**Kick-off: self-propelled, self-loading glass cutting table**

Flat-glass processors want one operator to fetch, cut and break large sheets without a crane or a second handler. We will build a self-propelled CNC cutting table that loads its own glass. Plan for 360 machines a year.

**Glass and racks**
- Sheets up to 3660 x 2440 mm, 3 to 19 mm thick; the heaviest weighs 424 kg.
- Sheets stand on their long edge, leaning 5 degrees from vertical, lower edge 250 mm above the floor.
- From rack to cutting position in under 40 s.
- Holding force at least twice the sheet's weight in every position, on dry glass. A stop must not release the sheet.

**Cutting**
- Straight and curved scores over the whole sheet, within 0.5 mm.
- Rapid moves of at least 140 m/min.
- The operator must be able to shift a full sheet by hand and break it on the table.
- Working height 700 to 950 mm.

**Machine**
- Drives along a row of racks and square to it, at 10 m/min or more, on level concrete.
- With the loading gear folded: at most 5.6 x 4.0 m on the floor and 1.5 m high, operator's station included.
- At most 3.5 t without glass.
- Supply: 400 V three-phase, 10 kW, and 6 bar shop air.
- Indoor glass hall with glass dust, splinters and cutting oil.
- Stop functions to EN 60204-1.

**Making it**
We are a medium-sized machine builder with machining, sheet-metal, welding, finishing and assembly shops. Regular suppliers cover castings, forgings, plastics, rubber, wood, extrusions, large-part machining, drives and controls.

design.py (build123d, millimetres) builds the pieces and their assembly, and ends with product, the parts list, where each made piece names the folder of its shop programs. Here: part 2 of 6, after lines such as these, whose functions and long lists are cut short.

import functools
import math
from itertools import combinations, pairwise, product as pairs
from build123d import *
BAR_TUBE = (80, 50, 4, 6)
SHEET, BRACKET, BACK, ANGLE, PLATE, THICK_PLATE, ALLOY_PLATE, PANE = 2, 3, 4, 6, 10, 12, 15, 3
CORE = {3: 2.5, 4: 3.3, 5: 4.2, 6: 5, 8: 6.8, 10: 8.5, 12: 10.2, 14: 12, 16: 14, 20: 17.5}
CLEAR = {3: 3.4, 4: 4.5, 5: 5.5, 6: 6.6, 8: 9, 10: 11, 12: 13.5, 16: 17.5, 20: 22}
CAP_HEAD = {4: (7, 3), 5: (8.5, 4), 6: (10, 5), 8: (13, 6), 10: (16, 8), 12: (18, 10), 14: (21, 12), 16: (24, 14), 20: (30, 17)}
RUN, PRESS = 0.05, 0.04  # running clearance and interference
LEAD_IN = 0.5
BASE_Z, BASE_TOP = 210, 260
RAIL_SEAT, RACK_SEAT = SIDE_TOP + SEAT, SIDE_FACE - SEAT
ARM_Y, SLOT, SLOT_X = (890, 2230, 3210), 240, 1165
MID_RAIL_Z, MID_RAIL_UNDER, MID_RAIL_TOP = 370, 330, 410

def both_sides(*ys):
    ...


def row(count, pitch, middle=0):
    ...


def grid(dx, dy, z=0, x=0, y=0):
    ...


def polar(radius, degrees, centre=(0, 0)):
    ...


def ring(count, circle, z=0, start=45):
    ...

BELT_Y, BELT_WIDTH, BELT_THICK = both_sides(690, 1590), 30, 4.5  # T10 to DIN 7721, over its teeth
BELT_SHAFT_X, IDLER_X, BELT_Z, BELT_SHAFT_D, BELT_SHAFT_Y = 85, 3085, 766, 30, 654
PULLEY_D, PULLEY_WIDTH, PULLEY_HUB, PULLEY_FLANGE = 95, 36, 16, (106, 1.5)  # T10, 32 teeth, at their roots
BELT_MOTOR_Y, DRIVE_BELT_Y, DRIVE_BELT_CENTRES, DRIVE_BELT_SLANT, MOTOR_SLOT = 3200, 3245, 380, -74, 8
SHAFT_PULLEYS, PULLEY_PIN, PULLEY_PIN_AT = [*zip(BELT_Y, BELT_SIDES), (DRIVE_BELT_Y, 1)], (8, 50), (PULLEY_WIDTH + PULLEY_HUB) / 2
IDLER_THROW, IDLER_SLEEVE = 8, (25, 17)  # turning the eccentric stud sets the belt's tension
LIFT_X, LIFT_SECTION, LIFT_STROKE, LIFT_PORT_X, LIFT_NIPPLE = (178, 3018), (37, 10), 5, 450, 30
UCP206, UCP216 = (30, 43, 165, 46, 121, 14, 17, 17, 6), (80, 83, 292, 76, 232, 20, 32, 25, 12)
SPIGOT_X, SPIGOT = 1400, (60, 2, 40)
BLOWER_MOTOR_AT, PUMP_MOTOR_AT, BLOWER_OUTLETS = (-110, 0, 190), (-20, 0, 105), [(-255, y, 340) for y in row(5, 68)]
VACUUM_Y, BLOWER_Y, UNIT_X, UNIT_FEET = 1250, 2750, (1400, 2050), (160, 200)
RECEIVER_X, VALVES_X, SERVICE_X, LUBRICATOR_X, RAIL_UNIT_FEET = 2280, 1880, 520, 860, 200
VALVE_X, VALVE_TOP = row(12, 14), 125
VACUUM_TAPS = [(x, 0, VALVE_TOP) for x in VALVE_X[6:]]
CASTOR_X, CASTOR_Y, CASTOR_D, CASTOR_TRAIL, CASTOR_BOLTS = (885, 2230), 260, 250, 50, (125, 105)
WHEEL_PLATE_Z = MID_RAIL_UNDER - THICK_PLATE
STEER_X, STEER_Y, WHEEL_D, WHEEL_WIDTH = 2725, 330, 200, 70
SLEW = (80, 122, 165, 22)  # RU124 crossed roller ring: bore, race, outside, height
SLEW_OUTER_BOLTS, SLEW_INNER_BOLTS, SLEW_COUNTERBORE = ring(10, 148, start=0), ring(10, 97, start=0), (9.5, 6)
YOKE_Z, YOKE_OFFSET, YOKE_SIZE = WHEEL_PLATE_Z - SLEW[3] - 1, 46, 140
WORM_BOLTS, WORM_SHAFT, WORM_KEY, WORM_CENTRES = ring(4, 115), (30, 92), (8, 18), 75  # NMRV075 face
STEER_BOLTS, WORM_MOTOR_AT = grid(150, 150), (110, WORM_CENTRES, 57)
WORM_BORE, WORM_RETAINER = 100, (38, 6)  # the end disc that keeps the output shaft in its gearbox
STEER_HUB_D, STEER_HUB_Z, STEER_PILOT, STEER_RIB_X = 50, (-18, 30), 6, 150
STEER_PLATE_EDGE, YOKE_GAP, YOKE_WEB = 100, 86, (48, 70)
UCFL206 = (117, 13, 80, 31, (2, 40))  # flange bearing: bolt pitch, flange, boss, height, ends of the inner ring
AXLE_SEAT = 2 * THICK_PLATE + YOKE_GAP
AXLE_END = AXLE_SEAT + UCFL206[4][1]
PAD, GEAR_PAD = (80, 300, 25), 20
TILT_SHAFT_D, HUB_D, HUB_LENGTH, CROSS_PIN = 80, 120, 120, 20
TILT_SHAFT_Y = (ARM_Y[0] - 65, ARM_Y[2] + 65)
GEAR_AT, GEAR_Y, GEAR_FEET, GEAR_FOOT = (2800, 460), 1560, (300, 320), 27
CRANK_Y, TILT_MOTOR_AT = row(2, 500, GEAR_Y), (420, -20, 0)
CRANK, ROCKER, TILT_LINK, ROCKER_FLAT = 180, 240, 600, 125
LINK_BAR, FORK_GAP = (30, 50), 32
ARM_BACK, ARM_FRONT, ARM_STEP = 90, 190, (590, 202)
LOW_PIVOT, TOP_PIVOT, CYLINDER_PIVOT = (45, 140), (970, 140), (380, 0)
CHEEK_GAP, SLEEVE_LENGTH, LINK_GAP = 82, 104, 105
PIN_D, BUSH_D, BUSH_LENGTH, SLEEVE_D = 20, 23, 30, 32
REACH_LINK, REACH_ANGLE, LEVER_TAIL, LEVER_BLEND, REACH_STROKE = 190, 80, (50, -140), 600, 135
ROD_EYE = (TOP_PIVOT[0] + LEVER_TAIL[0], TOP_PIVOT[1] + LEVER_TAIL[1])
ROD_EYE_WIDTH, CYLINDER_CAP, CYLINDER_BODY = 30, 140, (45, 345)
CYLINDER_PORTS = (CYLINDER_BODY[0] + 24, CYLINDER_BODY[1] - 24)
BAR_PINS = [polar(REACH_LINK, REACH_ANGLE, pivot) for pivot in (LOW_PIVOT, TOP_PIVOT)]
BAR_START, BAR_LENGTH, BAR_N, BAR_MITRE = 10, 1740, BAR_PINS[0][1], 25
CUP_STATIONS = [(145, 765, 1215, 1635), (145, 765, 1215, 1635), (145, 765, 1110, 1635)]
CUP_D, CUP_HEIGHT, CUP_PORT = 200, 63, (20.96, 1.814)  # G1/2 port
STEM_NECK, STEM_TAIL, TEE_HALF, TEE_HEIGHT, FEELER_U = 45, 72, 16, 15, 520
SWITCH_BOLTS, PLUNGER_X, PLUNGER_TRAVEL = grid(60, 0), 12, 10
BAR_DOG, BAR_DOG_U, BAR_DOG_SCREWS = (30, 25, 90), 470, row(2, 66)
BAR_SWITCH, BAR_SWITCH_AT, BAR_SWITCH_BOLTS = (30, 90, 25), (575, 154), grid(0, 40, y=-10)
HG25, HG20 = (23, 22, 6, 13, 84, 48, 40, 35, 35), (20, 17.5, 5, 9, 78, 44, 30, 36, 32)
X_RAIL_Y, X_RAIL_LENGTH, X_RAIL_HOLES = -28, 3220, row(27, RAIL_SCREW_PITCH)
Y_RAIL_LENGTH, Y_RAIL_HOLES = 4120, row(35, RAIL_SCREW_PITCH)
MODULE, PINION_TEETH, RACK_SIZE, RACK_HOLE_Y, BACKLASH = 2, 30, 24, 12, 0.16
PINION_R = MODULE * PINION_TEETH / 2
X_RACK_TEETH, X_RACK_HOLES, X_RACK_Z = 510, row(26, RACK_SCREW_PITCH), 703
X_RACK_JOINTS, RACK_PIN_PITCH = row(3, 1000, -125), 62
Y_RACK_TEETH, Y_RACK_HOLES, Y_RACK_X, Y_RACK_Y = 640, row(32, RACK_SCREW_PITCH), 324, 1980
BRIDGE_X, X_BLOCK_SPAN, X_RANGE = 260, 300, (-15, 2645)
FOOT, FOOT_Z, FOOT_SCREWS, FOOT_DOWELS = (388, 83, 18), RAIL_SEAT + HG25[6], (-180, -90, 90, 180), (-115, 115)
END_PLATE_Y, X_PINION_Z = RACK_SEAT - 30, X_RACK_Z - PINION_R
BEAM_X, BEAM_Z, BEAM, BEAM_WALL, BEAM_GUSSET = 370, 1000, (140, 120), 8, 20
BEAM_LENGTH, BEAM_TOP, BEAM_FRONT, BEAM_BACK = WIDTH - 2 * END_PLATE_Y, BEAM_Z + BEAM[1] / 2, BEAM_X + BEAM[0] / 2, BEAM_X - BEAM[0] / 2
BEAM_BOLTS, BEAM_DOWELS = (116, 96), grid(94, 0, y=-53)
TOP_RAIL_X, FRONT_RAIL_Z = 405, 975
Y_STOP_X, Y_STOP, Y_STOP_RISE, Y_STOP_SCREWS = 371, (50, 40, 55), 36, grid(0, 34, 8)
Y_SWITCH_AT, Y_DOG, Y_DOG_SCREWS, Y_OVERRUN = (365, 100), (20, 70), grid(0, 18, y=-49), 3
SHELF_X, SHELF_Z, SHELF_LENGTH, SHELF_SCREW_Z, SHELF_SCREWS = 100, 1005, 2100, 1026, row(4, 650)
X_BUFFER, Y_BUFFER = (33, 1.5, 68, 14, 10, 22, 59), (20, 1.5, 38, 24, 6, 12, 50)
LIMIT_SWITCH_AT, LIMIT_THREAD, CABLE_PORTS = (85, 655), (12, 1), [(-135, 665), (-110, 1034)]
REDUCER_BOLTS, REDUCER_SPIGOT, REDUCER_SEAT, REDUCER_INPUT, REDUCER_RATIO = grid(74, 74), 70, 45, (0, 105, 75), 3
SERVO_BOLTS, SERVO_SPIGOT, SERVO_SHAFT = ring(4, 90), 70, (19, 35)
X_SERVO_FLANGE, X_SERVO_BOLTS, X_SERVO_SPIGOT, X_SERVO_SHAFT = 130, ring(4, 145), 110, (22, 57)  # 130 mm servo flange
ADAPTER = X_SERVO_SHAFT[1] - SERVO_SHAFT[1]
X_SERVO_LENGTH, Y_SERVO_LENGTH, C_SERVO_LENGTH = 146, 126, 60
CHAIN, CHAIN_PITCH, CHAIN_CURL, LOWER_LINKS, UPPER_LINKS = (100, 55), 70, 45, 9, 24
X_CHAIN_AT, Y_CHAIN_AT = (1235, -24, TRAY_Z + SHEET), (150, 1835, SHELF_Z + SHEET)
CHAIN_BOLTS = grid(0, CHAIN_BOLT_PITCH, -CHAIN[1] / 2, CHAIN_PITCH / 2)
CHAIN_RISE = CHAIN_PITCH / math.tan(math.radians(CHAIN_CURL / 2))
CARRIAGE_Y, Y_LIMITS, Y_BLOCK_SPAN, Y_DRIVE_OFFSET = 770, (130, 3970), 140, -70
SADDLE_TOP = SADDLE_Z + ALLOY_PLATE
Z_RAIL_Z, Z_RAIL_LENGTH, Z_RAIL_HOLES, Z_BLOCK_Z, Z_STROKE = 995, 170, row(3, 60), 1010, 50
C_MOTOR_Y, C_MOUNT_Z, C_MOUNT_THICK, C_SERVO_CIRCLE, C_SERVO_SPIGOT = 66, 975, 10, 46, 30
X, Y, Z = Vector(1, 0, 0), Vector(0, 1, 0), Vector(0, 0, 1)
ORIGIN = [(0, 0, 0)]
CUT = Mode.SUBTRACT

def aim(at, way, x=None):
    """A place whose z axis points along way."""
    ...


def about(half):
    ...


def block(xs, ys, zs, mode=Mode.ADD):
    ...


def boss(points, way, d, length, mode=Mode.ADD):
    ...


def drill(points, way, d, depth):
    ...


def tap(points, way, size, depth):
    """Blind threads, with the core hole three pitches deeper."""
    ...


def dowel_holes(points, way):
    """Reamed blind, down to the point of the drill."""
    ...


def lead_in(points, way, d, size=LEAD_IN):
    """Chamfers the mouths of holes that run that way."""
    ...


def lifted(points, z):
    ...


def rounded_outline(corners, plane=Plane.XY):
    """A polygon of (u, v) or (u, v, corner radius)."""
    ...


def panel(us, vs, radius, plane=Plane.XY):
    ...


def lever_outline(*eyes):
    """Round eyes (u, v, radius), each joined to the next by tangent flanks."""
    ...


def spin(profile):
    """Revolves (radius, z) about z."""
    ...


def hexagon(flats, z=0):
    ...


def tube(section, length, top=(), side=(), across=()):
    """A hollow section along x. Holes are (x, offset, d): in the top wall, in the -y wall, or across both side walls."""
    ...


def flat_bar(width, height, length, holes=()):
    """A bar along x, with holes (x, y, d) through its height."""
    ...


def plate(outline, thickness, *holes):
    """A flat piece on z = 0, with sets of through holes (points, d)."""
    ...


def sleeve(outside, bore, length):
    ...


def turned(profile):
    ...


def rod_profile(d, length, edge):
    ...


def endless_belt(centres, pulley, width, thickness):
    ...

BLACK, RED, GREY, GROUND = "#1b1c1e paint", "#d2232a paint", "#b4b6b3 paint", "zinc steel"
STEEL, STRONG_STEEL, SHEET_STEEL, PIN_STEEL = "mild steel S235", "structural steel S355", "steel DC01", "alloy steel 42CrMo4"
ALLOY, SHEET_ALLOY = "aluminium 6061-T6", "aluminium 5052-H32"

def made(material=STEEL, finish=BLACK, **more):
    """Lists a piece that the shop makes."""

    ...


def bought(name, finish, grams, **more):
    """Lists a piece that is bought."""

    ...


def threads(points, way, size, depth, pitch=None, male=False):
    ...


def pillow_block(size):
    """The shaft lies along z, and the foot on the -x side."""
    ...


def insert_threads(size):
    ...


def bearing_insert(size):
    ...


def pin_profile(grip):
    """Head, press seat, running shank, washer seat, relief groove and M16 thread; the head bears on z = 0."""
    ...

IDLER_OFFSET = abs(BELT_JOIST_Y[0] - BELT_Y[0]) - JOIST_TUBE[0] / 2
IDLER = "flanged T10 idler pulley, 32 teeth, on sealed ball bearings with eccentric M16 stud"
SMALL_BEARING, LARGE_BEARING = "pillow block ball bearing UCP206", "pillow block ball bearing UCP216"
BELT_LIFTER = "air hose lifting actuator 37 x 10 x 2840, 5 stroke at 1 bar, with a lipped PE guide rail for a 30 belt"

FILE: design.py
@bought(SMALL_BEARING, "steel", 300, threads=insert_threads(UCP206))
def make_conveyor_bearing_ring():
    return bearing_insert(UCP206)


def flanged_pulley():
    Cylinder(PULLEY_D / 2, PULLEY_WIDTH)
    for way in (Z, -Z):
        boss([way * -PULLEY_WIDTH / 2], way, *PULLEY_FLANGE)


def timing_pulley():
    with BuildPart() as part:
        flanged_pulley()
        boss([(0, 0, PULLEY_WIDTH / 2)], Z, 54, PULLEY_HUB)
        Hole(BELT_SHAFT_D / 2)
    return part.part


@bought("flanged T10 timing pulley, 32 teeth, bore 30, hub cross-drilled 8", "aluminium", 750)
def make_conveyor_pulley():
    with BuildPart() as part:
        add(timing_pulley())
        drill([(0, -30, PULLEY_PIN_AT)], Y, PULLEY_PIN[0], 60)
    return part.part


@bought("heavy spring pin ISO 8752 8 x 50", "blackened steel", 12)
def make_pulley_pin():
    return sleeve(PULLEY_PIN[0], 5, PULLEY_PIN[1])


@bought("flanged T10 timing pulley, 32 teeth, bore 30 with keyway", "aluminium", 780, threads=threads([(0, 15, PULLEY_PIN_AT)], Y, 8, 12))
def make_motor_pulley():
    with BuildPart() as part:
        add(timing_pulley())
        block((0, WORM_KEY[1] + 0.3), about(WORM_KEY[0] / 2), about(40), CUT)
        drill([(0, 0, PULLEY_PIN_AT)], Y, 8, 30)
    return part.part


@bought(IDLER, "aluminium", 800)
def make_idler_pulley():
    with BuildPart() as part:
        flanged_pulley()
        Hole(10)
    return part.part


@bought(IDLER, "zinc steel", 280, threads=threads([(IDLER_THROW, 0, -IDLER_OFFSET - 44)], -Z, 16, 28, male=True))
def make_idler_stud():
    face, r = PULLEY_WIDTH / 2 + 0.1, 10 - RUN / 2
    with BuildPart() as part:
        spin([(0, face + 4), (14, face + 4), (14, face), (r, face), (r, -face), (14, -face), (14, -face - 3), (0, -face - 3)])
        extrude(Pos(IDLER_THROW, 0) * hexagon(36, -IDLER_OFFSET), 10)
        boss([(IDLER_THROW, 0, -IDLER_OFFSET)], -Z, 16, 72)
    return part.part


@bought(BELT_LIFTER, "aluminium", 650)
def make_belt_lifter():
    """The channel that holds the hose; its lips end the rail's stroke."""
    half, inside = LIFT_SECTION[0] / 2, (LIFT_X[0] + 3, LIFT_X[1] - 3)
    with BuildPart() as part:
        block(LIFT_X, about(half), (0, LIFT_STROKE + 3.5))
        block(inside, about(half - 1.5), (1, LIFT_STROKE + 2.5), CUT)
        block(inside, about(half - 4.5), (1, LIFT_SECTION[1]), CUT)
        boss([(LIFT_PORT_X, 0, 0)], -Z, 8, LIFT_NIPPLE)
    return part.part


@bought(BELT_LIFTER, "black plastic", 600)
def make_lifter_rail():
    half, top, ends = LIFT_SECTION[0] / 2, LIFT_SECTION[1], (LIFT_X[0] + 3.2, LIFT_X[1] - 3.2)
    with BuildPart() as part:
        block(ends, about(half - 1.7), (1, 2.5))
        block(ends, about(half - 4.7), (1, top))
        block(ends, about(half - 0.5), (LIFT_STROKE + 3.5, top + 3))
        block(LIFT_X, about(BELT_WIDTH / 2 + 1), (top, top + 3), CUT)
    return part.part


@bought("polyurethane timing belt T10, 30 wide, green fabric back, welded endless", "#5fa88a rubber", 850, material="TPU")
def make_transfer_belt():
    return endless_belt(IDLER_X - BELT_SHAFT_X, PULLEY_D, BELT_WIDTH, BELT_THICK)


@bought("polyurethane timing belt T10 x 1080, 32 wide, welded endless", "black rubber", 160, material="TPU")
def make_conveyor_drive_belt():
    return endless_belt(DRIVE_BELT_CENTRES, PULLEY_D, 32, BELT_THICK)


# ================================================================ gear motors and travel gear
CONVEYOR_MOTOR = "worm gear motor NMRV075 20:1, 400 V 0.75 kW, with encoder"
TRAVEL_MOTOR = "worm gear motor NMRV075 80:1, 400 V 0.75 kW, with 8 N m brake and encoder"
STEERING_MOTOR = "flanged worm gear motor NMRV075 100:1, 400 V 0.25 kW, self-locking, with absolute encoder"
SLEW_RING = "crossed roller bearing RU124, 80 x 165 x 22"
AXLE_BEARING = "two-bolt flange ball bearing UCFL206"
CASTOR = "heavy swivel castor, 250 x 80 polyurethane wheel, 1200 kg, with plain or sprung fork"


def finned_motor(at, d, length):
    """An induction motor along x: flange, ribbed frame, fan cowl and terminal box."""
    x, y, z = at
    boss([at], X, d, 12)
    ribs = [polar(d / 2 - depth, 15 * k + turn, (y, z)) for k in range(24) for depth, turn in ((10, -4), (0, -1.5), (0, 1.5), (10, 4))]
    extrude(rounded_outline(ribs, Plane.YZ.offset(x + 12)), 0.65 * length - 12)
    boss([(x + 0.65 * length, y, z)], X, d + 2, 0.35 * length)
    block((x + 35, x + 115), (y + d / 2 - 20, y + d / 2 + 30), (z - 40, z + 40))


def worm_gear_motor(motor_d, motor_length, flange=False):
    """The output leaves the face z = 0 downward, and the motor points along x."""
    with BuildPart() as part:
        extrude(rounded_outline([(-75, -75, 60), (75, -75, 60), (75, 115, 10), (-75, 115, 10)]), 112)
        for z in (14, 92):
            extrude(panel(about(84), (-84, 119), 26 if flange else 8, Plane.XY.offset(z)), 8)
        for x in row(5, 16):
            block((x - 2, x + 2), (-82, -60), (22, 92))
        boss([(-84, WORM_CENTRES, 57)], X, 66, 194)
        boss([(0, 0, 112)], Z, 95, 5)
        finned_motor(WORM_MOTOR_AT, motor_d, motor_length)
        if flange:
            extrude(panel(about(88), about(88), 8), 10)
            drill(STEER_BOLTS, Z, CLEAR[8], 10)
            drill(lifted(STEER_BOLTS, 10), Z, 22, 110)
        else:
            drill(WORM_BOLTS, Z, 8, 16)
        drill(ORIGIN, Z, WORM_SHAFT[0] + RUN, WORM_BORE)
        drill([Z * WORM_BORE], -Z, *[size + RUN for size in WORM_RETAINER])
    return part.part


def worm_output(length, key_from=16):
    with BuildPart() as part:
        boss([Z * WORM_BORE], -Z, WORM_SHAFT[0], WORM_BORE + length)
        boss([Z * WORM_BORE], -Z, *WORM_RETAINER)
        block((0, WORM_KEY[1]), about(WORM_KEY[0] / 2), (-length, -key_from))  # DIN 6885 key, 8 x 7
    return part.part


@bought(CONVEYOR_MOTOR, "#a9adb0 paint", 19000, threads=threads(WORM_BOLTS, Z, 8, 16))
def make_conveyor_motor():
    return worm_gear_motor(150, 240)


@bought(CONVEYOR_MOTOR, "steel", 1100)
def make_conveyor_motor_shaft():
    return worm_output(WORM_SHAFT[1])


@bought(TRAVEL_MOTOR, "#a9adb0 paint", 22000, threads=threads(WORM_BOLTS, Z, 8, 16))
def make_travel_motor():
    return worm_gear_motor(150, 280)


@bought(TRAVEL_MOTOR, "steel", 1450, threads=threads([(0, 0, 1 - AXLE_END)], Z, 10, 22))
def make_travel_motor_shaft():
    with BuildPart() as part:
        add(worm_output(WORM_SHAFT[1]))
        boss(ORIGIN, -Z, WORM_SHAFT[0], AXLE_END - 1)
        boss([(0, 0, -1)], -Z, 40, YOKE_OFFSET + THICK_PLATE - WHEEL_WIDTH / 2 - 1)
        drill([(0, 0, 1 - AXLE_END)], Z, 10, 22)
    return part.part


@bought(STEERING_MOTOR, "#a9adb0 paint", 15000)
def make_steering_motor():
    return worm_gear_motor(110, 200, flange=True)


@bought(STEERING_MOTOR, "steel", 900)
def make_steering_motor_shaft():
    return worm_output(MID_RAIL_UNDER - YOKE_Z - STEER_HUB_Z[0], key_from=8)


def slewing_section(back, race, middle):
    """A ring from its plain side to its vee raceway."""
    return [(back / 2, 0), (race / 2, 0), (race / 2, middle - 4), (race / 2 + 4, middle), (race / 2, middle + 4), (race / 2, SLEW[3]), (back / 2, SLEW[3])]


@bought(SLEW_RING, "steel", 1500)
def make_slewing_outer_ring():
    with BuildPart() as part:
        spin(slewing_section(SLEW[2], SLEW[1], SLEW[3] / 2))
        drill(SLEW_OUTER_BOLTS, Z, CLEAR[5], SLEW[3])
        drill(SLEW_OUTER_BOLTS, Z, *SLEW_COUNTERBORE)
    return part.part


@bought(SLEW_RING, "steel", 1100)
def make_slewing_inner_ring():
    with BuildPart() as part:
        spin(slewing_section(SLEW[0], SLEW[1] - RUN, SLEW[3] / 2 + 1))
        drill(SLEW_INNER_BOLTS, Z, CLEAR[5], SLEW[3])
        drill(lifted(SLEW_INNER_BOLTS, SLEW[3]), -Z, *SLEW_COUNTERBORE)
    return part.part


@made(STRONG_STEEL)
def make_yoke_top():
    return plate(panel(about(YOKE_SIZE / 2), about(YOKE_SIZE / 2), 8), THICK_PLATE, (ORIGIN, STEER_HUB_D + 0.4), (SLEW_INNER_BOLTS, 5))


def steering_hub_profile():
    """From the spigot that is welded in the yoke, over the pilot of the slewing ring, to the top."""
    r, pilot = STEER_HUB_D / 2, SLEW[0] / 2 - RUN
    return [(r, STEER_HUB_Z[0]), (r, 0), (pilot, 0), (pilot, STEER_PILOT - 1), (pilot - 1, STEER_PILOT), (r, STEER_PILOT), (r, STEER_HUB_Z[1])]


@made(STRONG_STEEL)
def make_steering_hub():
    with BuildPart() as part:
        spin([(WORM_SHAFT[0] / 2, STEER_HUB_Z[0]), *steering_hub_profile(), (WORM_SHAFT[0] / 2, STEER_HUB_Z[1])])
        lead_in([Z * STEER_HUB_Z[1]], -Z, WORM_SHAFT[0], 2 * LEAD_IN)
        block((0, WORM_KEY[1] + 0.3), about(WORM_KEY[0] / 2), STEER_HUB_Z, CUT)  # DIN 6885 keyway, 8 JS9
    return part.part


@made(STRONG_STEEL)
def make_yoke_leg():
    top, half = YOKE_Z - THICK_PLATE - WHEEL_D / 2, YOKE_SIZE / 2 - 5
    return plate(rounded_outline([(-half, -half, 25), (half, -half, 25), (half, top), (-half, top)]), THICK_PLATE, (ORIGIN, 45), (WORM_BOLTS, CLEAR[8]))


@made(STRONG_STEEL)
def make_yoke_bearing_leg():
    """The gear motor's screws go in through its four plain holes and those of the wheel."""
    top, half, ear = YOKE_Z - THICK_PLATE - WHEEL_D / 2, YOKE_SIZE / 2 - 5, UCFL206[0] / 2 + 22
    outline = rounded_outline([(-ear, -half, 25), (ear, -half, 25), (ear, half, 50), (half, top), (-half, top), (-ear, half, 50)])
    return plate(outline, THICK_PLATE, (ORIGIN, 52), (WORM_BOLTS, 18), (grid(UCFL206[0], 0), 14))


@made(STRONG_STEEL)
def make_yoke_web():
    return plate(panel((0, YOKE_GAP), (0, YOKE_WEB[1]), 6), THICK_PLATE)


@made(finish="zinc steel")
def make_axle_spacer():
    return sleeve(40, 32, AXLE_SEAT + UCFL206[4][0] - YOKE_OFFSET - THICK_PLATE - WHEEL_WIDTH / 2)


@bought(AXLE_BEARING, "#3d5a4c paint", 620)
def make_axle_bearing():
    pitch, flange, body, height, _ = UCFL206
    with BuildPart() as part:
        extrude(lever_outline((-pitch / 2, 0, 15.5), (0, 0, body / 2), (pitch / 2, 0, 15.5)), flange, dir=Z)
        boss(ORIGIN, Z, body - 4, height)
        drill(ORIGIN, Z, 50, height)
        drill(grid(pitch, 0), Z, 16, flange)
    return part.part


@bought(AXLE_BEARING, "steel", 310)
def make_axle_bearing_ring():
    return sleeve(50 - RUN, WORM_SHAFT[0], UCFL206[4][1] - UCFL206[4][0])


def wheel_profile(d, width, bore):
    r, w = d / 2, width / 2
    half = [(bore / 2, w), (32, w), (36, 10), (r - 30, 10), (r - 25, w), (r - 5, w), (r, w - 5)]
    return half + [(radius, -z) for radius, z in half[::-1]]


@bought("drive wheel 200 x 70, polyurethane on cast iron, bore 30 with keyway", "#9c4a3c plastic", 6500)
def make_drive_wheel():
    with BuildPart() as part:
        spin(wheel_profile(WHEEL_D, WHEEL_WIDTH, WORM_SHAFT[0]))
        block((0, WORM_KEY[1] + 0.3), about(WORM_KEY[0] / 2), about(WHEEL_WIDTH), CUT)
        drill(lifted(WORM_BOLTS, -WHEEL_WIDTH / 2), Z, 22, WHEEL_WIDTH)
    return part.part


@bought("shaft end washer 10.5 x 45 x 4", "zinc steel", 45)
def make_wheel_washer():
    return sleeve(45, 10.5, 4)


@bought(CASTOR, "zinc steel", 2000)
def make_castor_top():
    with BuildPart() as part:
        extrude(panel(about(78), about(68), 10), -10)
        boss([(0, 0, -10)], -Z, 100, 12)
        boss([(0, 0, -22)], -Z, 30 - RUN, 12)
        drill(grid(*CASTOR_BOLTS), -Z, CLEAR[10], 10)
    return part.part


@bought(CASTOR, BLACK, 4000)
def make_castor_fork():
    axle = CASTOR_D / 2 - WHEEL_PLATE_Z
    with BuildPart() as part:
        side = [(-42, -22), (42, -22), (CASTOR_TRAIL + 28, axle - 25, 20), (CASTOR_TRAIL - 22, axle - 25, 20)]
        extrude(rounded_outline(side, Plane.YZ), 50, both=True)
        block(about(40.2), about(150), (axle - 30, -40), CUT)
        boss([(-50, CASTOR_TRAIL, axle)], X, 25 - RUN, 100)
        drill([(0, 0, -22)], -Z, 30, 12)
    return part.part


@bought(CASTOR, BLACK, 5500)
def make_sprung_castor_fork():
    """Gives way at 500 kg, so that the drive wheel beside it keeps its load on an uneven floor."""
    with BuildPart() as part:
        add(make_castor_fork())
        block(about(35), (-140, -30), (-40, -28))
        boss([(0, -110, -40)], -Z, 50, 80)
    return part.part


@bought(CASTOR, "#9c4a3c plastic", 9000)
def make_castor_wheel():
    return turned(wheel_profile(CASTOR_D, 80, 25))


# ================================================================ air and vacuum units
def unit_feet():
    extrude(panel(about(UNIT_FEET[0] / 2 + 15), about(UNIT_FEET[1] / 2 + 15), 8), 8)
    drill(grid(*UNIT_FEET), Z, CLEAR[6], 8)


def rail_feet():
    extrude(panel(about(RAIL_UNIT_FEET / 2 + 14), about(30), 5), 8)
    drill(grid(RAIL_UNIT_FEET, 0), Z, CLEAR[6], 8)


@bought("centrifugal blower 400 V 1.5 kW, 2.4 kPa, with 24 V shut-off valve and five outlets", "#3a3d40 paint", 34000)
def make_blower():
    with BuildPart() as part:
        unit_feet()
        block(about(60), about(55), (8, 125))
        finned_motor(BLOWER_MOTOR_AT, 160, 270)
        boss([BLOWER_MOTOR_AT], -X, 360, 110)
        boss([(-220, 0, 190)], -X, 150, 30)
        drill([(-250, 0, 190)], X, 130, 60)
        block((-220, -110), about(175), (270, 385))
        boss(BLOWER_OUTLETS, X, SPIGOT[0], 35)
    return part.part


@bought("rotary vane vacuum pump 400 V 0.75 kW, 20 m3/h, with inlet filter", "#3a3d40 paint", 22000)
def make_vacuum_pump():
    with BuildPart() as part:
        unit_feet()
        block(about(60), about(50), (8, 50))
        extrude(panel(about(75), (25, 185), 20, Plane.YZ.offset(-170)), 150)
        finned_motor(PUMP_MOTOR_AT, 120, 220)
        boss([(-100, 0, 185)], Z, 80, 70)
    return part.part


@bought("vacuum tank 8 l with check valve and vacuum switch", BLACK, 7000)
def make_vacuum_tank():
    with BuildPart() as part:
        revolve(rounded_outline([(-200, 110), (200, 110), (200, 195, 60), (-200, 195, 60)], Plane.XZ), Axis((0, 0, 110), X))
        unit_feet()
        block(about(60), about(40), (8, 45))
        boss(grid(160, 0, 190), Z, 24, 25)
        boss([(0, 0, 190)], Z, 30, 40)  # vacuum switch
    return part.part


@bought("aluminium air receiver 2 l, 10 bar, on a foot", "aluminium", 3000)
def make_air_receiver():
    with BuildPart() as part:
        rail_feet()
        for z in (8, 175):
            extrude(panel(about(72), about(72), 14, Plane.XY.offset(z)), 20)
        boss([(0, 0, 28)], Z, 132, 147)
        boss(grid(116, 116, 28), Z, 10, 147)
    return part.part


VALVE_TERMINAL = (
    "valve terminal 24 V with bus node, 28 inputs and 4 analogue: an air zone on its own supply (three proportional 5/3 and three 3/2 valves,"
    " one with a 1 bar regulator), and six bistable vacuum valves with check valves"
)


@bought(VALVE_TERMINAL, "#8b8f93 plastic", 2200, threads=threads(VACUUM_TAPS, -Z, 5, 6))
def make_valve_terminal():
    with BuildPart() as part:
        rail_feet()
        block(about(88), about(40), (8, 60))
        for x in VALVE_X:
            block((x - 6, x + 6), about(45), (60, VALVE_TOP))
        drill(VACUUM_TAPS, -Z, 5, 6)
    return part.part


@bought("vacuum switch 24 V, M5, set to -0.5 bar", "#37383b plastic", 12, threads=threads(ORIGIN, -Z, 5, 5, male=True))
def make_vacuum_switch():
    with BuildPart() as part:
        spin([(0, -5), (2.5, -5), (2.5, 0), (4.8, 0), (4.8, 26), (0, 26)])
        extrude(hexagon(10), 5)
    return part.part


@bought("air service unit G1/2: plug for the shop line, shut-off cock, 24 V safety dump valve with soft start, filter, regulator, gauge and pressure switch", "#8b8f93 plastic", 1500)
def make_air_filter():
    with BuildPart() as part:
        rail_feet()
        block(about(70), (22, 30), (8, 150))
        block(about(70), about(28), (105, 150))
        boss(grid(70, 0, 105), -Z, 42, 80)
        boss([(-35, 0, 150)], Z, 36, 35)
        boss([(-70, 0, 128)], -X, 12, 22)  # quick coupling plug, 7.2 bore
        drill([(-70, 0, 128)], -X, 7.2, 22)
        boss([(-35, -28, 128)], -Y, 40, 18)
    return part.part


@bought("automatic lubrication pump 24 V 20 W, 1 l, with level switch", "#c9c4ae plastic", 2200)
def make_lubrication_pump():
    with BuildPart() as part:
        rail_feet()
        extrude(panel(about(70), about(45), 15, Plane.XY.offset(8)), 110)
        extrude(panel(about(75), about(50), 8, Plane.XY.offset(118)), 55)
    return part.part


# ================================================================ tilt drive
TILT_MOTOR = "helical-bevel gear motor 1500:1, 4300 N m, 400 V 0.55 kW, with 4 N m brake, absolute encoder and limit cams"
HUB_PROFILE = [(TILT_SHAFT_D / 2 + RUN / 2 + lead, side * (HUB_LENGTH / 2 - 1 + lead)) for side, lead in ((-1, 1), (-1, 0), (1, 0), (1, 1))]


@bought(TILT_MOTOR, "#33414d paint", 170000)
def make_tilt_motor():
    """The output lies along z, the motor points along x, and the feet are on the -y side."""
    foot = BASE_TOP + GEAR_PAD - GEAR_AT[1]
    with BuildPart() as part:
        extrude(rounded_outline([(-170, foot), (230, foot), (230, 140, 30), (-170, 140, 130)]), 130, both=True)
        block(about(190), (foot, foot + GEAR_FOOT), about(190))
        boss([(0, 0, -150)], Z, 200, 300)
        boss([(230, -20, 0)], X, 230, 190)
        finned_motor(TILT_MOTOR_AT, 160, 320)
        drill([(0, 0, -150)], Z, TILT_SHAFT_D + RUN, 300)
        drill([(x, foot, z) for x, z, _ in grid(*GEAR_FEET)], Y, CLEAR[16], GEAR_FOOT)
    return part.part


@bought(TILT_MOTOR, "steel", 24000)
def make_tilt_motor_shaft():
    with BuildPart() as part:
        Cylinder(TILT_SHAFT_D / 2, CRANK_Y[1] - CRANK_Y[0] + HUB_LENGTH)
        drill([(0, -TILT_SHAFT_D / 2, y - GEAR_Y) for y in CRANK_Y], Y, CROSS_PIN, TILT_SHAFT_D)
    return part.part


@made(PIN_STEEL, "steel")
def make_tilt_shaft():
    """Along z, with x along the arms; each hub is held by a pin square to its lever."""
    with BuildPart() as part:
        spin(rod_profile(TILT_SHAFT_D, TILT_SHAFT_Y[1] - TILT_SHAFT_Y[0], LEAD_IN))
        for stations, angle in ((ARM_Y, 90), (CRANK_Y, 270 - ROCKER_FLAT)):
            way = Vector(polar(1, angle))
            drill([Z * (y - TILT_SHAFT_Y[0]) - way * TILT_SHAFT_D for y in stations], way, CROSS_PIN, 2 * TILT_SHAFT_D)
    return part.part


@made(STRONG_STEEL)
def make_hub():
    with BuildPart() as part:
        spin([*HUB_PROFILE, (HUB_D / 2, HUB_LENGTH / 2), (HUB_D / 2, -HUB_LENGTH / 2)])
        drill([(0, -HUB_D / 2, 0)], Y, CROSS_PIN, HUB_D)
    return part.part


@bought("heavy spring pin ISO 8752 20 x 120", "blackened steel", 190)
def make_hub_pin():
    return sleeve(CROSS_PIN, 12, HUB_D)


def fork_plate(radius):
    return plate(lever_outline((0, 0, HUB_D / 2 + 20), (radius, 0, 32)), PLATE, (ORIGIN, HUB_D + 0.4), ([(radius, 0)], PIN_D))


@made(STRONG_STEEL)
def make_crank_plate():
    return fork_plate(CRANK)


@made(STRONG_STEEL)
def make_rocker_plate():
    return fork_plate(ROCKER)


@made(STRONG_STEEL)
def make_tilt_link():
    eyes = [(30, 0, BUSH_D), (30 + TILT_LINK, 0, BUSH_D)]
    with BuildPart() as part:
        add(flat_bar(LINK_BAR[1], LINK_BAR[0], TILT_LINK + 60, eyes))
        for side in (-1, 1):
            lead_in(lifted(eyes, side * LINK_BAR[0] / 2), Z * -side, BUSH_D)
    return part.part


@made(PIN_STEEL, "zinc steel")
def make_crank_pin():
    return turned(pin_profile(FORK_GAP + 2 * PLATE))


@bought(LARGE_BEARING, BLACK, 7700)
def make_tilt_bearing():
    return pillow_block(UCP216)


@bought(LARGE_BEARING, "steel", 1250, threads=insert_threads(UCP216))
def make_tilt_bearing_ring():
    return bearing_insert(UCP216)


# ================================================================ loading arms
REACH_CYLINDER = "tie-rod air cylinder SC125, 125 bore x 135 stroke, 6 bar, with rear eye, rod eye, pilot check valves and analogue position transducer"
FEELER = "roller plunger limit switch 24 V, IP65, 10 travel, spring return"
CUP_THREAD = threads(ORIGIN, Z, CUP_PORT[0], 14, CUP_PORT[1])
STEM_TOP = [(9, STEM_NECK + 13), (CUP_PORT[0] / 2, STEM_NECK + 11.5), (CUP_PORT[0] / 2, STEM_NECK + 3), (9, STEM_NECK + 3), (9, STEM_NECK), (14, STEM_NECK)]
STEM_BOTTOM = [(14, STEM_NECK - 5), (10, STEM_NECK - 9), (10, 2 - STEM_TAIL), (8, -STEM_TAIL)]
STEM_BORE, STEM_THREAD_END, STEM_PORT, FLOW_STOP = 6, 20, 23, 10  # a nut on each side of the bar sets the cup's height


@made(STRONG_STEEL)
def make_arm_cheek():
    tip, eye = TOP_PIVOT[0] + 45, CYLINDER_PIVOT[0] + 32
    outline = [(-85, -85, 80), (60, -85, 200), (eye, -32, 25), (eye, ARM_BACK, 12), (tip, ARM_BACK, 30), (tip, ARM_FRONT, 30)]
    outline += [(ARM_STEP[0] + 10, ARM_FRONT), ARM_STEP, (-10, ARM_STEP[1], 40), (-85, 40, 100)]
    switch = [(BAR_SWITCH_AT[0] + u, BAR_SWITCH_AT[1] + n) for u, n, _ in BAR_SWITCH_BOLTS]
    return plate(rounded_outline(outline), PLATE, (ORIGIN, HUB_D + 0.4), ([LOW_PIVOT, TOP_PIVOT], SLEEVE_D + 0.3), ([CYLINDER_PIVOT], PIN_D), (switch, 5))


@made(STRONG_STEEL)
def make_arm_web():
    return plate(panel((90, TOP_PIVOT[0] - 20), about(CHEEK_GAP / 2), 1), PLATE)


@made(STRONG_STEEL)
def make_pivot_sleeve():
    with BuildPart() as part:
        add(sleeve(SLEEVE_D, BUSH_D, SLEEVE_LENGTH))
        lead_in(ORIGIN, Z, BUSH_D)
        lead_in([Z * SLEEVE_LENGTH], -Z, BUSH_D)
    return part.part


@bought("wrapped bronze bush 20 x 23 x 30, PTFE lined", "bronze", 25, material="phosphor bronze")
def make_pivot_bush():
    return sleeve(BUSH_D, PIN_D, BUSH_LENGTH)


@made(STRONG_STEEL)
def make_reach_lever():
    tip = polar(REACH_LINK, REACH_ANGLE)
    with BuildSketch() as outline:
        add(lever_outline((*tip, 27), (0, 0, 45), (*LEVER_TAIL, 27)))
        fillet(outline.vertices().sort_by_distance((45, 0, 0))[0], LEVER_BLEND)
    return plate(outline.sketch, PLATE, ([tip, (0, 0), LEVER_TAIL], PIN_D))


@made(STRONG_STEEL)
def make_reach_link():
    return plate(lever_outline((0, 0, 40), (REACH_LINK, 0, 27)), PLATE, ([(0, 0), (REACH_LINK, 0)], PIN_D))


@made(PIN_STEEL, "zinc steel")
def make_link_pin():
    return turned(pin_profile(LINK_GAP + 2 * PLATE))


@made(PIN_STEEL, "zinc steel")
def make_cylinder_pin():
    return turned(pin_profile(CHEEK_GAP + 2 * PLATE))


@made(finish="zinc steel")
def make_eye_spacer():
    return sleeve(25, 21, (LINK_GAP - ROD_EYE_WIDTH - 1) / 2)


@made(STRONG_STEEL, "#b01f2e paint")
def make_cup_bar():
    half = BAR_TUBE[1] / 2
    feeler = [(FEELER_U - BAR_START + x, 0, 4) for x, _, _ in SWITCH_BOLTS]
    with BuildPart() as part:
        add(tube(BAR_TUBE, BAR_LENGTH, top=feeler, across=[(u - BAR_START, 0, SLEEVE_D) for u, _ in BAR_PINS]))
        drill([(u - BAR_START, 0, half) for u in sorted({*CUP_STATIONS[0], *CUP_STATIONS[2]})], -Z, 20.5, 2 * half)
        drill([(BAR_DOG_U - BAR_START + u, BAR_TUBE[0] / 2, 0) for u in BAR_DOG_SCREWS], -Y, 5, BAR_TUBE[3])
        split(bisect_by=Plane((BAR_LENGTH, 0, half), z_dir=X.rotate(Axis.Y, BAR_MITRE)), keep=Keep.BOTTOM)
    return part.part


@made(finish="#b01f2e paint")
def make_bar_cap():
    return plate(panel(about(BAR_TUBE[0] / 2 - 2), about(BAR_TUBE[1] / 2), 5), BRACKET)


@made()
def make_bar_dog():
    return flat_bar(*BAR_DOG, [(BAR_DOG[2] / 2 + u, 0, CLEAR[5]) for u in BAR_DOG_SCREWS])


@bought("inductive limit switch in a 30 x 90 x 25 housing, 10 mm range, 24 V", "#8fa6b2 plastic", 140)
def make_bar_switch():
    """Sees the dog of the cup bar when that is drawn right in."""
    with BuildPart() as part:
        add(plate(panel(about(BAR_SWITCH[0] / 2), about(BAR_SWITCH[1] / 2), 3), BAR_SWITCH[2], (BAR_SWITCH_BOLTS, CLEAR[5])))
        block(about(BAR_SWITCH[0]), (20, 22), (BAR_SWITCH[2] - 2, BAR_SWITCH[2]), CUT)
    return part.part


@made("free-cutting steel 11SMnPb30", "zinc steel")
def make_cup_stem():
    with BuildPart() as part:
        spin([(0, STEM_TOP[0][1]), *STEM_TOP, *STEM_BOTTOM, (0, -STEM_TAIL)])
        drill([(0, 0, STEM_TOP[0][1])], -Z, STEM_BORE, STEM_TOP[0][1])
        drill([(0, 0, -STEM_TAIL)], Z, CORE[10], STEM_TAIL + 4)
        drill([(0, 0, -STEM_TAIL)], Z, 10, STEM_PORT)
    return part.part


@bought("screw-in vacuum flow-stop valve M10, shuts on an open cup to a 0.7 bleed", "brass", 5, threads=threads(ORIGIN, -Z, 10, FLOW_STOP, male=True))
def make_flow_stop_valve():
    with BuildPart() as part:
        boss(ORIGIN, -Z, 10, FLOW_STOP)
        drill(ORIGIN, -Z, 4, FLOW_STOP)
        extrude(hexagon(5), -3, mode=CUT)
    return part.part


def suction_cup():
    r = CUP_D / 2
    back = [(CUP_PORT[0] / 2, 0), (16, 0), (26, 20, 10), (r - 19, 20, 9), (r - 16, 42, 5), (r - 7, 47, 6)]
    return turned([*back, (r, CUP_HEIGHT), (r - 4, CUP_HEIGHT), (r - 20, 50, 20), (4, 50), (4, 14), (CUP_PORT[0] / 2, 14)])


@bought("suction cup 200, blue nitrile on an aluminium back, G1/2", "#2a6fd6 plastic", 900, threads=CUP_THREAD)
def make_blue_suction_cup():
    return suction_cup()


@bought("suction cup 200, red silicone on an aluminium back, G1/2", "#e8392f plastic", 900, threads=CUP_THREAD)
def make_red_suction_cup():
    return suction_cup()


@bought("push-in swivel tee, M10 to 10 mm hose", "nickel", 30, threads=threads(ORIGIN, -Z, 10, 8, male=True))
def make_hose_tee():
    with BuildPart() as part:
        extrude(hexagon(15), 6)
        boss([(0, 0, -8)], Z, 10, 22)
        boss([(-TEE_HALF, 0, TEE_HEIGHT)], X, 15, 2 * TEE_HALF)
        drill([(-TEE_HALF, 0, TEE_HEIGHT)], X, 10, 2 * TEE_HALF)
        drill([(0, 0, -8)], Z, 6, 22)
    return part.part


@bought("push-in blanking plug, 10 mm", "black plastic", 2)
def make_tee_plug():
    return turned([(0, -10), (5, -10), (5, 0), (7, 0), (7, 5), (0, 5)])


@bought(FEELER, "#7d2630 plastic", 160)
def make_feeler_switch():
    with BuildPart() as part:
        extrude(panel(about(38), about(16), 4), 4)
        extrude(panel(about(23), about(16), 3), 48)
        boss([(PLUNGER_X, 0, 48)], Z, 20, 12)
        drill([(PLUNGER_X, 0, 54)], Z, 5 + RUN, 6)
        drill([(PLUNGER_X, 0, 54)], -Z, 9 + RUN, PLUNGER_TRAVEL + 20)
        drill(SWITCH_BOLTS, Z, CLEAR[4], 4)
    return part.part


@bought(FEELER, "zinc steel", 20)
def make_feeler_plunger():
    with BuildPart() as part:
        boss([(PLUNGER_X, 0, 54)], -Z, 9, 20)
        boss([(PLUNGER_X, 0, 54)], Z, 5, 47)
        boss([(PLUNGER_X, -4, 105)], Y, 18, 8)  # on a cup bar the roller leads the cups by 6, and the glass pushes it back
    return part.part


@bought(REACH_CYLINDER, "#46525a paint", 5500)
def make_reach_cylinder():
    """End caps and tie rods, along x from the rear eye."""
    rear, front = CYLINDER_BODY
    with BuildPart() as part:
        extrude(rounded_outline([(-24, -24, 22), (rear, -24), (rear, 24), (-24, 24, 22)]), CHEEK_GAP / 2 - 0.5, both=True)
        for x in (rear, front - 48):
            extrude(panel(about(CYLINDER_CAP / 2), about(CYLINDER_CAP / 2), 12, Plane.YZ.offset(x)), 48)
        boss([(rear, y, z) for y, z, _ in grid(110, 110)], X, 12, front - rear + 10)
        boss([(front, 0, 0)], X, 60, 28)
        boss([(x, -CYLINDER_CAP / 2, 0) for x in CYLINDER_PORTS], -Y, 20, 14)
        block((rear + 40, front - 40), (-CYLINDER_CAP / 2 - 8, 3 - CYLINDER_CAP / 2), (28, 40))  # position transducer
        drill([(front - 48, 0, 0)], X, 32, 76)
        drill([(0, 0, -CHEEK_GAP / 2)], Z, PIN_D, CHEEK_GAP)
    return part.part


@bought(REACH_CYLINDER, "aluminium", 1200)
def make_reach_cylinder_barrel():
    return sleeve(133, 125, CYLINDER_BODY[1] - CYLINDER_BODY[0] - 96)

@bought(REACH_CYLINDER, "chrome", 3300)
def make_reach_piston_rod():
    """Along -x from the rod eye."""
    piston = CYLINDER_PIVOT[0] + CYLINDER_BODY[1] - 48 - ROD_EYE[0]
    with BuildPart() as part:
        Cylinder(27, ROD_EYE_WIDTH)
        boss([(-20, 0, 0)], -X, 28, 50)
        boss([(-65, 0, 0)], -X, 42, 40)
        boss([(-105, 0, 0)], -X, 32 - RUN, -piston - 105)
        boss([(piston, 0, 0)], -X, 125 - 2 * RUN, CYLINDER_BODY[1] - CYLINDER_BODY[0] - 96 - REACH_STROKE)
        Hole(PIN_D / 2)
    return part.part


# ================================================================ guides, racks and servo drives
X_GUIDE, Y_GUIDE, Z_GUIDE = "profile rail HGR25 x 3220 with blocks HGH25CA", "profile rail HGR20 x 4120 with blocks HGH20CA", "profile rail HGR20 x 170 with block HGH20CA"
REDUCER, DRAG_CHAIN = "right-angle planetary reducer, frame 80, 3:1", "closed drag chain 55 x 100, pitch 70, with pivoting anchors"
# Load inertia at the motor: X 96 kg cm2, 9 times its rotor; Y 23 kg cm2, 8 times
X_SERVO = "AC servo motor 1500 W 4.8 N m, 3000 rpm, 130 flange, rotor 10.6 kg cm2, with absolute encoder"
Y_SERVO = "AC servo motor 750 W 2.4 N m, 3000 rpm, 80 flange, rotor 2.9 kg cm2, with absolute encoder"
C_SERVO = "AC servo motor 100 W 0.32 N m, 3000 rpm, 40 flange, with absolute encoder"
LIMIT_GAP, LIMIT_LENGTH = 1.2, 60  # each switch is set by its thread to pass so far from its dogs
X_LIMIT_REACH, Y_LIMIT_REACH = RACK_SEAT - END_PLATE_Y + ALLOY_PLATE - LIMIT_GAP, SADDLE_TOP - BEAM_TOP - BACK - LIMIT_GAP
INPUT_FACE, CLAMP_SCREW = aim(REDUCER_INPUT, Y, X), (15, 6, -22)
INPUT_BOLTS = [tuple((INPUT_FACE * Pos(p)).position) for p in SERVO_BOLTS]


def rail_section(size, play=0.0):
    half, height = size[0] / 2 + play, size[1] + play
    side = [(half, 0), (half, height - 11), (half - 2.5, height - 8.5), (half - 2.5, height - 6 - 3 * play), (half, height - 3.5 - 3 * play), (half, height)]
    if play:
        side[1:3] = [(half, height - 11 + play), (half - 2.5, height - 8.5 + play)]
    return rounded_outline(side + [(-y, z) for y, z in side[::-1]], Plane.YZ)


def profile_rail(size, length, holes):
    screw, seat = size[2:4]
    with BuildPart() as part:
        extrude(rail_section(size), length / 2, both=True)
        drill([(x, 0, 0) for x in holes], Z, screw + 1, seat)
        drill([(x, 0, seat) for x in holes], Z, CAP_HEAD[screw][0] + 1, size[1])
    return part.part


def block_bolts(size):
    return grid(size[7], size[8], size[6])


def rail_block(size):
    length, width, height = size[4:7]
    with BuildPart() as part:
        block(about(length / 2 - 13), about(width / 2), (5, height))
        block(about(length / 2), about(width / 2 - 1), (5, height - 1))  # ball returns and wipers
        extrude(rail_section(size, RUN / 2), length, both=True, mode=CUT)
        drill(block_bolts(size), -Z, size[2], 9)
    return part.part


def rack(teeth, holes):
    """Along x on its seat z = 0; the pitch line is y = 0, and the teeth point to -y."""
    pitch, flank = math.pi * MODULE, math.tan(math.radians(20))
    half, root = teeth * pitch / 2, 1.25 * MODULE
    tooth = [(-pitch / 4 - root * flank, root), (-pitch / 4 + MODULE * flank, -MODULE), (pitch / 4 - MODULE * flank, -MODULE), (pitch / 4 + root * flank, root)]
    edge = [(x + u, v) for x in row(teeth, pitch) for u, v in tooth]
    with BuildPart() as part:
        extrude(rounded_outline([(-half, root), *edge, (half, root), (half, RACK_SIZE - MODULE), (-half, RACK_SIZE - MODULE)]), RACK_SIZE)
        with Locations(*[(x, RACK_HOLE_Y, RACK_SIZE) for x in holes]):
            CounterBoreHole(3.5, 5.5, 7, RACK_SIZE)
    return part.part


@bought(X_GUIDE, GROUND, 10300)
def make_x_rail():
    return profile_rail(HG25, X_RAIL_LENGTH, X_RAIL_HOLES)


@bought(X_GUIDE, "steel", 510, threads=threads(block_bolts(HG25), -Z, 6, 9))
def make_x_block():
    return rail_block(HG25)


@bought(Y_GUIDE, GROUND, 9100)
def make_y_rail():  # two butted lengths as one
    return profile_rail(HG20, Y_RAIL_LENGTH, Y_RAIL_HOLES)


@bought(Y_GUIDE, "steel", 300, threads=threads(block_bolts(HG20), -Z, 5, 9))
def make_y_block():
    return rail_block(HG20)


@bought(Z_GUIDE, "steel", 380)
def make_z_rail():
    return profile_rail(HG20, Z_RAIL_LENGTH, Z_RAIL_HOLES)


@bought(Z_GUIDE, "steel", 300, threads=threads(block_bolts(HG20), -Z, 5, 9))
def make_z_block():
    return rail_block(HG20)


@bought("hardened rack, module 2, 24 x 24 x 3204", GROUND, 13000)
def make_x_rack():  # butted lengths as one
    with BuildPart() as part:
        add(rack(X_RACK_TEETH, X_RACK_HOLES))
        with Locations(*[(x, RACK_SIZE / 2, RACK_SIZE) for x in X_RACK_JOINTS]):
            Box(0.6, 2 * RACK_SIZE, 1, mode=CUT)
        drill([(x, RACK_HOLE_Y, 0) for joint in X_RACK_JOINTS for x in row(2, RACK_PIN_PITCH, joint)], Z, 5.7, RACK_SIZE)  # pilot holes for pins, as sold
    return part.part


@bought("hardened rack, module 2, 24 x 24 x 4021", GROUND, 16300)
def make_y_rack():  # butted lengths as one
    return rack(Y_RACK_TEETH, Y_RACK_HOLES)


@bought("hardened spur pinion, module 2, 30 teeth, bore 20 with keyway", "steel", 520, threads=threads([(10, 0, -13)], X, 6, 12))
def make_pinion():
    pressure = math.radians(20)
    base, root, tip = PINION_R * math.cos(pressure), PINION_R - 1.25 * MODULE, PINION_R + MODULE

    def half_tooth(radius):
        roll = math.acos(min(base / radius, 1))
        return math.degrees((math.pi * MODULE / 2 - BACKLASH) / (2 * PINION_R) + math.tan(pressure) - pressure - math.tan(roll) + roll)

    flank = [root, base, (base + PINION_R) / 2, PINION_R, (PINION_R + tip) / 2, tip]
    teeth = [polar(r, 90 + k * 360 / PINION_TEETH + side * half_tooth(r)) for k in range(PINION_TEETH) for side in (-1, 1) for r in flank[::-side]]
    with BuildPart() as part:
        extrude(rounded_outline(teeth, Plane.XY.offset(-41)), 20)
        boss([(0, 0, -21)], Z, 45, 15)
        Hole(10)
        block(about(3), (0, 12.8), (-41, 0), CUT)
        drill([(0, 0, -13)], X, 6, 25)
    return part.part


@bought(REDUCER, "aluminium", 3200, threads=threads(INPUT_BOLTS, -Y, 5, 15))
def make_reducer():
    _, reach, height = REDUCER_INPUT
    with BuildPart() as part:
        extrude(panel(about(45), about(45), 6), 10)
        boss(ORIGIN, Z, 80, height + 42)
        boss(ORIGIN, -Z, REDUCER_SPIGOT - RUN, 5)
        boss([(0, 0, height)], Y, 60, reach)
        block(about(40), (reach - 15, reach), (height - 40, height + 40))
        drill([(0, 0, -5)], Z, 20 + RUN, height + 25)
        drill([(0, 0, height)], Y, 35, reach)
        drill([REDUCER_INPUT], -Y, SERVO_SPIGOT, 4)
        drill([REDUCER_INPUT], -Y, 49, 36 + RUN)
        drill([(INPUT_FACE * Pos(CLAMP_SCREW)).position], -Z, 10, 30)  # for the key of the clamp screw
        drill(INPUT_BOLTS, -Y, 5, 15)
        drill(REDUCER_BOLTS, Z, CLEAR[6], 10)
    return part.part


@bought(REDUCER, "steel", 340)
def make_reducer_output():
    with BuildPart() as part:
        boss([(0, 0, -41)], Z, 20, REDUCER_INPUT[2] + 61)
        block(about(3), (0, 12.5), (-39, -9))  # DIN 6885 key, 6 x 6
    return part.part


def clamp_hub(bore):
    with BuildPart() as part:
        boss([(0, 0, -6)], -Z, 35 - RUN, REDUCER_INPUT[1] - 17)
        boss([(0, 0, -6)], -Z, 46, 30)
        drill(ORIGIN, -Z, bore, SERVO_SHAFT[1] + 1)
        block((0, 25), about(1), (-36, 0), CUT)
        drill([CLAMP_SCREW], Y, 9.5, 20)
        drill([CLAMP_SCREW], -Y, CLEAR[5], 6)
        drill([CLAMP_SCREW], -Y, 5, 30)
    return part.part


input_hub = bought(REDUCER, "steel", 600, threads=threads([Vector(CLAMP_SCREW) - Y * 7], -Y, 5, 12))


@input_hub
def make_x_clamp_hub():
    return clamp_hub(X_SERVO_SHAFT[0])


@input_hub
def make_reducer_clamp_hub():
    return clamp_hub(SERVO_SHAFT[0])


@bought("motor adapter, 80 to 130 servo flange", "aluminium", 750, threads=threads(X_SERVO_BOLTS, Z, 8, ADAPTER))
def make_motor_adapter():
    half = X_SERVO_FLANGE / 2
    with BuildPart() as part:
        extrude(panel(about(half), about(half), 6), ADAPTER)
        boss(ORIGIN, -Z, SERVO_SPIGOT - RUN, 3)
        Hole(25)
        drill([Z * ADAPTER], -Z, X_SERVO_SPIGOT, 5)
        drill(X_SERVO_BOLTS, Z, 8, ADAPTER)
        drill(SERVO_BOLTS, Z, CLEAR[5], ADAPTER)
        drill(lifted(SERVO_BOLTS, 10), Z, 10, ADAPTER)
    return part.part


def servo(side, length, spigot, shaft, bolts, screw):
    with BuildPart() as part:
        extrude(panel(about(side / 2), about(side / 2), 3), length)
        drill(lifted(ring(4, 2 * math.hypot(*bolts[0]) + 6), side // 8), Z, CAP_HEAD[screw][0] + 10, length)
        boss([(0, 0, length)], Z, 0.75 * side, 25)  # encoder
        boss(ORIGIN, -Z, spigot - RUN, 3)
        block((-side / 2 - 14, -side / 2), about(9), (length - 26, length - 4))  # power and encoder sockets
        drill([(0, 0, -3)], Z, shaft + RUN, length)
        drill(bolts, Z, CLEAR[screw], side // 8)
    return part.part


def servo_rotor(length, shaft):
    with BuildPart() as part:
        boss([(0, 0, -shaft[1])], Z, shaft[0], shaft[1] + length - 3)
    return part.part


@bought(X_SERVO, "black paint", 6000)
def make_x_servo():
    return servo(X_SERVO_FLANGE, X_SERVO_LENGTH, X_SERVO_SPIGOT, X_SERVO_SHAFT[0], X_SERVO_BOLTS, 8)


@bought(X_SERVO, "steel", 600)
def make_x_servo_rotor():
    return servo_rotor(X_SERVO_LENGTH, X_SERVO_SHAFT)


@bought(Y_SERVO, "black paint", 3050)
def make_y_servo():
    return servo(80, Y_SERVO_LENGTH, SERVO_SPIGOT, SERVO_SHAFT[0], SERVO_BOLTS, 5)


@bought(Y_SERVO, "steel", 350)
def make_y_servo_rotor():
    return servo_rotor(Y_SERVO_LENGTH, SERVO_SHAFT)


@bought(C_SERVO, "black paint", 465)
def make_c_servo():
    return servo(40, C_SERVO_LENGTH, C_SERVO_SPIGOT, 8, ring(2, C_SERVO_CIRCLE), 4)


@bought(C_SERVO, "steel", 35)
def make_c_servo_rotor():
    return servo_rotor(C_SERVO_LENGTH, (8, 28))


def chain_discs(x, inset, thick, d, mode=Mode.ADD):
    for side in (-1, 1):
        boss([(x, side * (CHAIN[0] / 2 - inset), 0)], Y * -side, d, thick, mode)


def chain_pivots(eye):
    """Outer plates with eyes at the rear pivot, inner plates with pins at the front one."""
    chain_discs(0, 0, 4, eye)
    chain_discs(0, 0, 4, 16.5, CUT)
    chain_discs(CHAIN_PITCH, 4.2, 4, CHAIN[1] - 1)
    chain_discs(CHAIN_PITCH, 0.5, 4, 16)


@bought(DRAG_CHAIN, "#232426 plastic", 85, material="PA6")
def make_chain_link():
    """Along x from its rear pivot; the chain curls toward +z."""
    w, h = (size / 2 for size in CHAIN)
    with BuildPart() as part:
        extrude(rounded_outline([(2, -h), (CHAIN_PITCH - 2, -h), (CHAIN_PITCH - 2, 0), (CHAIN_PITCH - 13, h), (13, h), (2, 0)], Plane.XZ), w, both=True)
        block((0, CHAIN_PITCH), about(w - 8.2), about(h - 3), CUT)
        chain_discs(0, 4, 4.4, 2 * h + 2, CUT)
        chain_discs(CHAIN_PITCH, 0, 4.2, 2 * h + 2, CUT)
        chain_pivots(2 * h - 1)
    return part.part


@bought(DRAG_CHAIN, "#232426 plastic", 55, material="PA6", threads=threads(CHAIN_BOLTS, Z, 5, 7))
def make_chain_anchor():
    w, h = (size / 2 for size in CHAIN)
    with BuildPart() as part:
        block((28, 42), about(w), (-h, 14))
        block((0, 42), about(w), about(14))
        block((0, 28), about(w - 4), about(h), CUT)
        block((0, 42), about(w - 8.2), (7 - h, h), CUT)
        chain_discs(CHAIN_PITCH, 0, 4.2, 2 * h + 2, CUT)
        chain_discs(45, 4.2, 4, 26)
        chain_pivots(28)
        drill(CHAIN_BOLTS, Z, 5, 7)
    return part.part


def shock_absorber(size):
    thread, _, behind, ahead, rod, cap, tip = size
    with BuildPart() as part:
        boss([Z * -behind], Z, thread, behind + ahead)
        boss(ORIGIN, Z, rod, tip)
        boss([Z * tip], -Z, cap, 10)
    return part.part


# At 160 m/min the bridge and its rotors hold 770 J, which two absorbers share, and the carriage 95 J
@bought("hydraulic safety shock absorber M33 x 1.5, 25 stroke, 450 J, with stop collar", "#a8923a paint", 520, threads=threads(ORIGIN, Z, X_BUFFER[0], X_BUFFER[3], X_BUFFER[1], male=True))
def make_buffer():
    with BuildPart() as part:
        add(shock_absorber(X_BUFFER))
        extrude(hexagon(38), -8)
    return part.part


@bought("hydraulic safety shock absorber M20 x 1.5, 13 stroke, 130 J", "blackened steel", 140, threads=threads(ORIGIN, -Z, Y_BUFFER[0], Y_BUFFER[2], Y_BUFFER[1], male=True))
def make_y_buffer():
    return shock_absorber(Y_BUFFER)


def limit_switch(reach):
    with BuildPart() as part:
        boss([Z * -reach], Z, LIMIT_THREAD[0], LIMIT_LENGTH)
        extrude(hexagon(17), 4)
    return part.part


def inductive(reach):
    return bought("inductive limit switch M12 x 1, 2 mm range, 24 V", "nickel", 40, threads=threads([Z * -reach], Z, LIMIT_THREAD[0], 50, LIMIT_THREAD[1], male=True))


@inductive(X_LIMIT_REACH)
def make_x_limit_switch():
    return limit_switch(X_LIMIT_REACH)


@inductive(Y_LIMIT_REACH)
def make_y_limit_switch():
    return limit_switch(Y_LIMIT_REACH)


# ================================================================ bridge
alloy = made(ALLOY, "aluminium")
FOOT_MIDDLE = FOOT_Z + FOOT[2] / 2
CHAIN_LUG_X, CHAIN_LUG_Z = X_CHAIN_AT[0] + (LOWER_LINKS - UPPER_LINKS) * CHAIN_PITCH - BRIDGE_X, X_CHAIN_AT[2] + CHAIN_RISE
CHAIN_LUG_SCREWS = [(x, 645) for x in row(2, 30, CHAIN_LUG_X)]
Y_DOG_EDGES = [(y + Y_SWITCH_AT[1] - way * Y_OVERRUN, way) for y, way in zip(Y_LIMITS, (1, -1))]


def beam_section():
    """The profile's outline, and its void."""
    (w, h), g = (size / 2 for size in BEAM), BEAM_GUSSET
    corners = lambda w, h, c: [(w, h - c), (w - c, h), (c - w, h), (-w, h - c), (-w, c - h), (c - w, -h), (w - c, -h), (w, c - h)]
    return corners(w, h, 2), corners(w - BEAM_WALL, h - BEAM_WALL, g + 2)


@made("aluminium 6063-T6", "aluminium")
def make_bridge_beam():
    """Along x, with the front on the -y side."""
    outline, void = beam_section()
    half, top, middle = BEAM[0] / 2, BEAM[1] / 2, BEAM_LENGTH / 2
    with BuildPart() as part:
        extrude(rounded_outline(outline, Plane.YZ), BEAM_LENGTH)
        extrude(rounded_outline(void, Plane.YZ), BEAM_LENGTH, mode=CUT)
        drill([(middle + x, BEAM_X - TOP_RAIL_X, top) for x in Y_RAIL_HOLES], -Z, 5, BEAM_WALL)
        drill([(middle + x, -half, FRONT_RAIL_Z - BEAM_Z) for x in Y_RAIL_HOLES], Y, 5, BEAM_WALL)
        drill([(Y_RACK_Y - END_PLATE_Y + x, BEAM_X - Y_RACK_X - RACK_HOLE_Y, top) for x in Y_RACK_HOLES], -Z, 6, BEAM_WALL)
        drill([(y - END_PLATE_Y, BEAM_X - Y_STOP_X + u, top) for _, u, v in Y_STOP_SCREWS for y in both_sides(END_PLATE_Y + Y_STOP[1] / 2 + v)], -Z, 8, BEAM_WALL)
        drill([(y + way * v - END_PLATE_Y, BEAM_X - Y_SWITCH_AT[0], top) for y, way in Y_DOG_EDGES for _, v, _ in Y_DOG_SCREWS], -Z, 5, BEAM_WALL)
        drill([(x + u, half, SHELF_SCREW_Z - BEAM_Z) for x in row(2, SHELF_LENGTH + 1, middle) for u in SHELF_SCREWS], -Y, 5, BEAM_WALL)
        for x, way in ((0, X), (BEAM_LENGTH, -X)):
            tap([(x, y, z) for y, z, _ in grid(*BEAM_BOLTS)], way, 8, 18)
            dowel_holes([(x, y, z) for y, z, _ in BEAM_DOWELS], way)
    return part.part
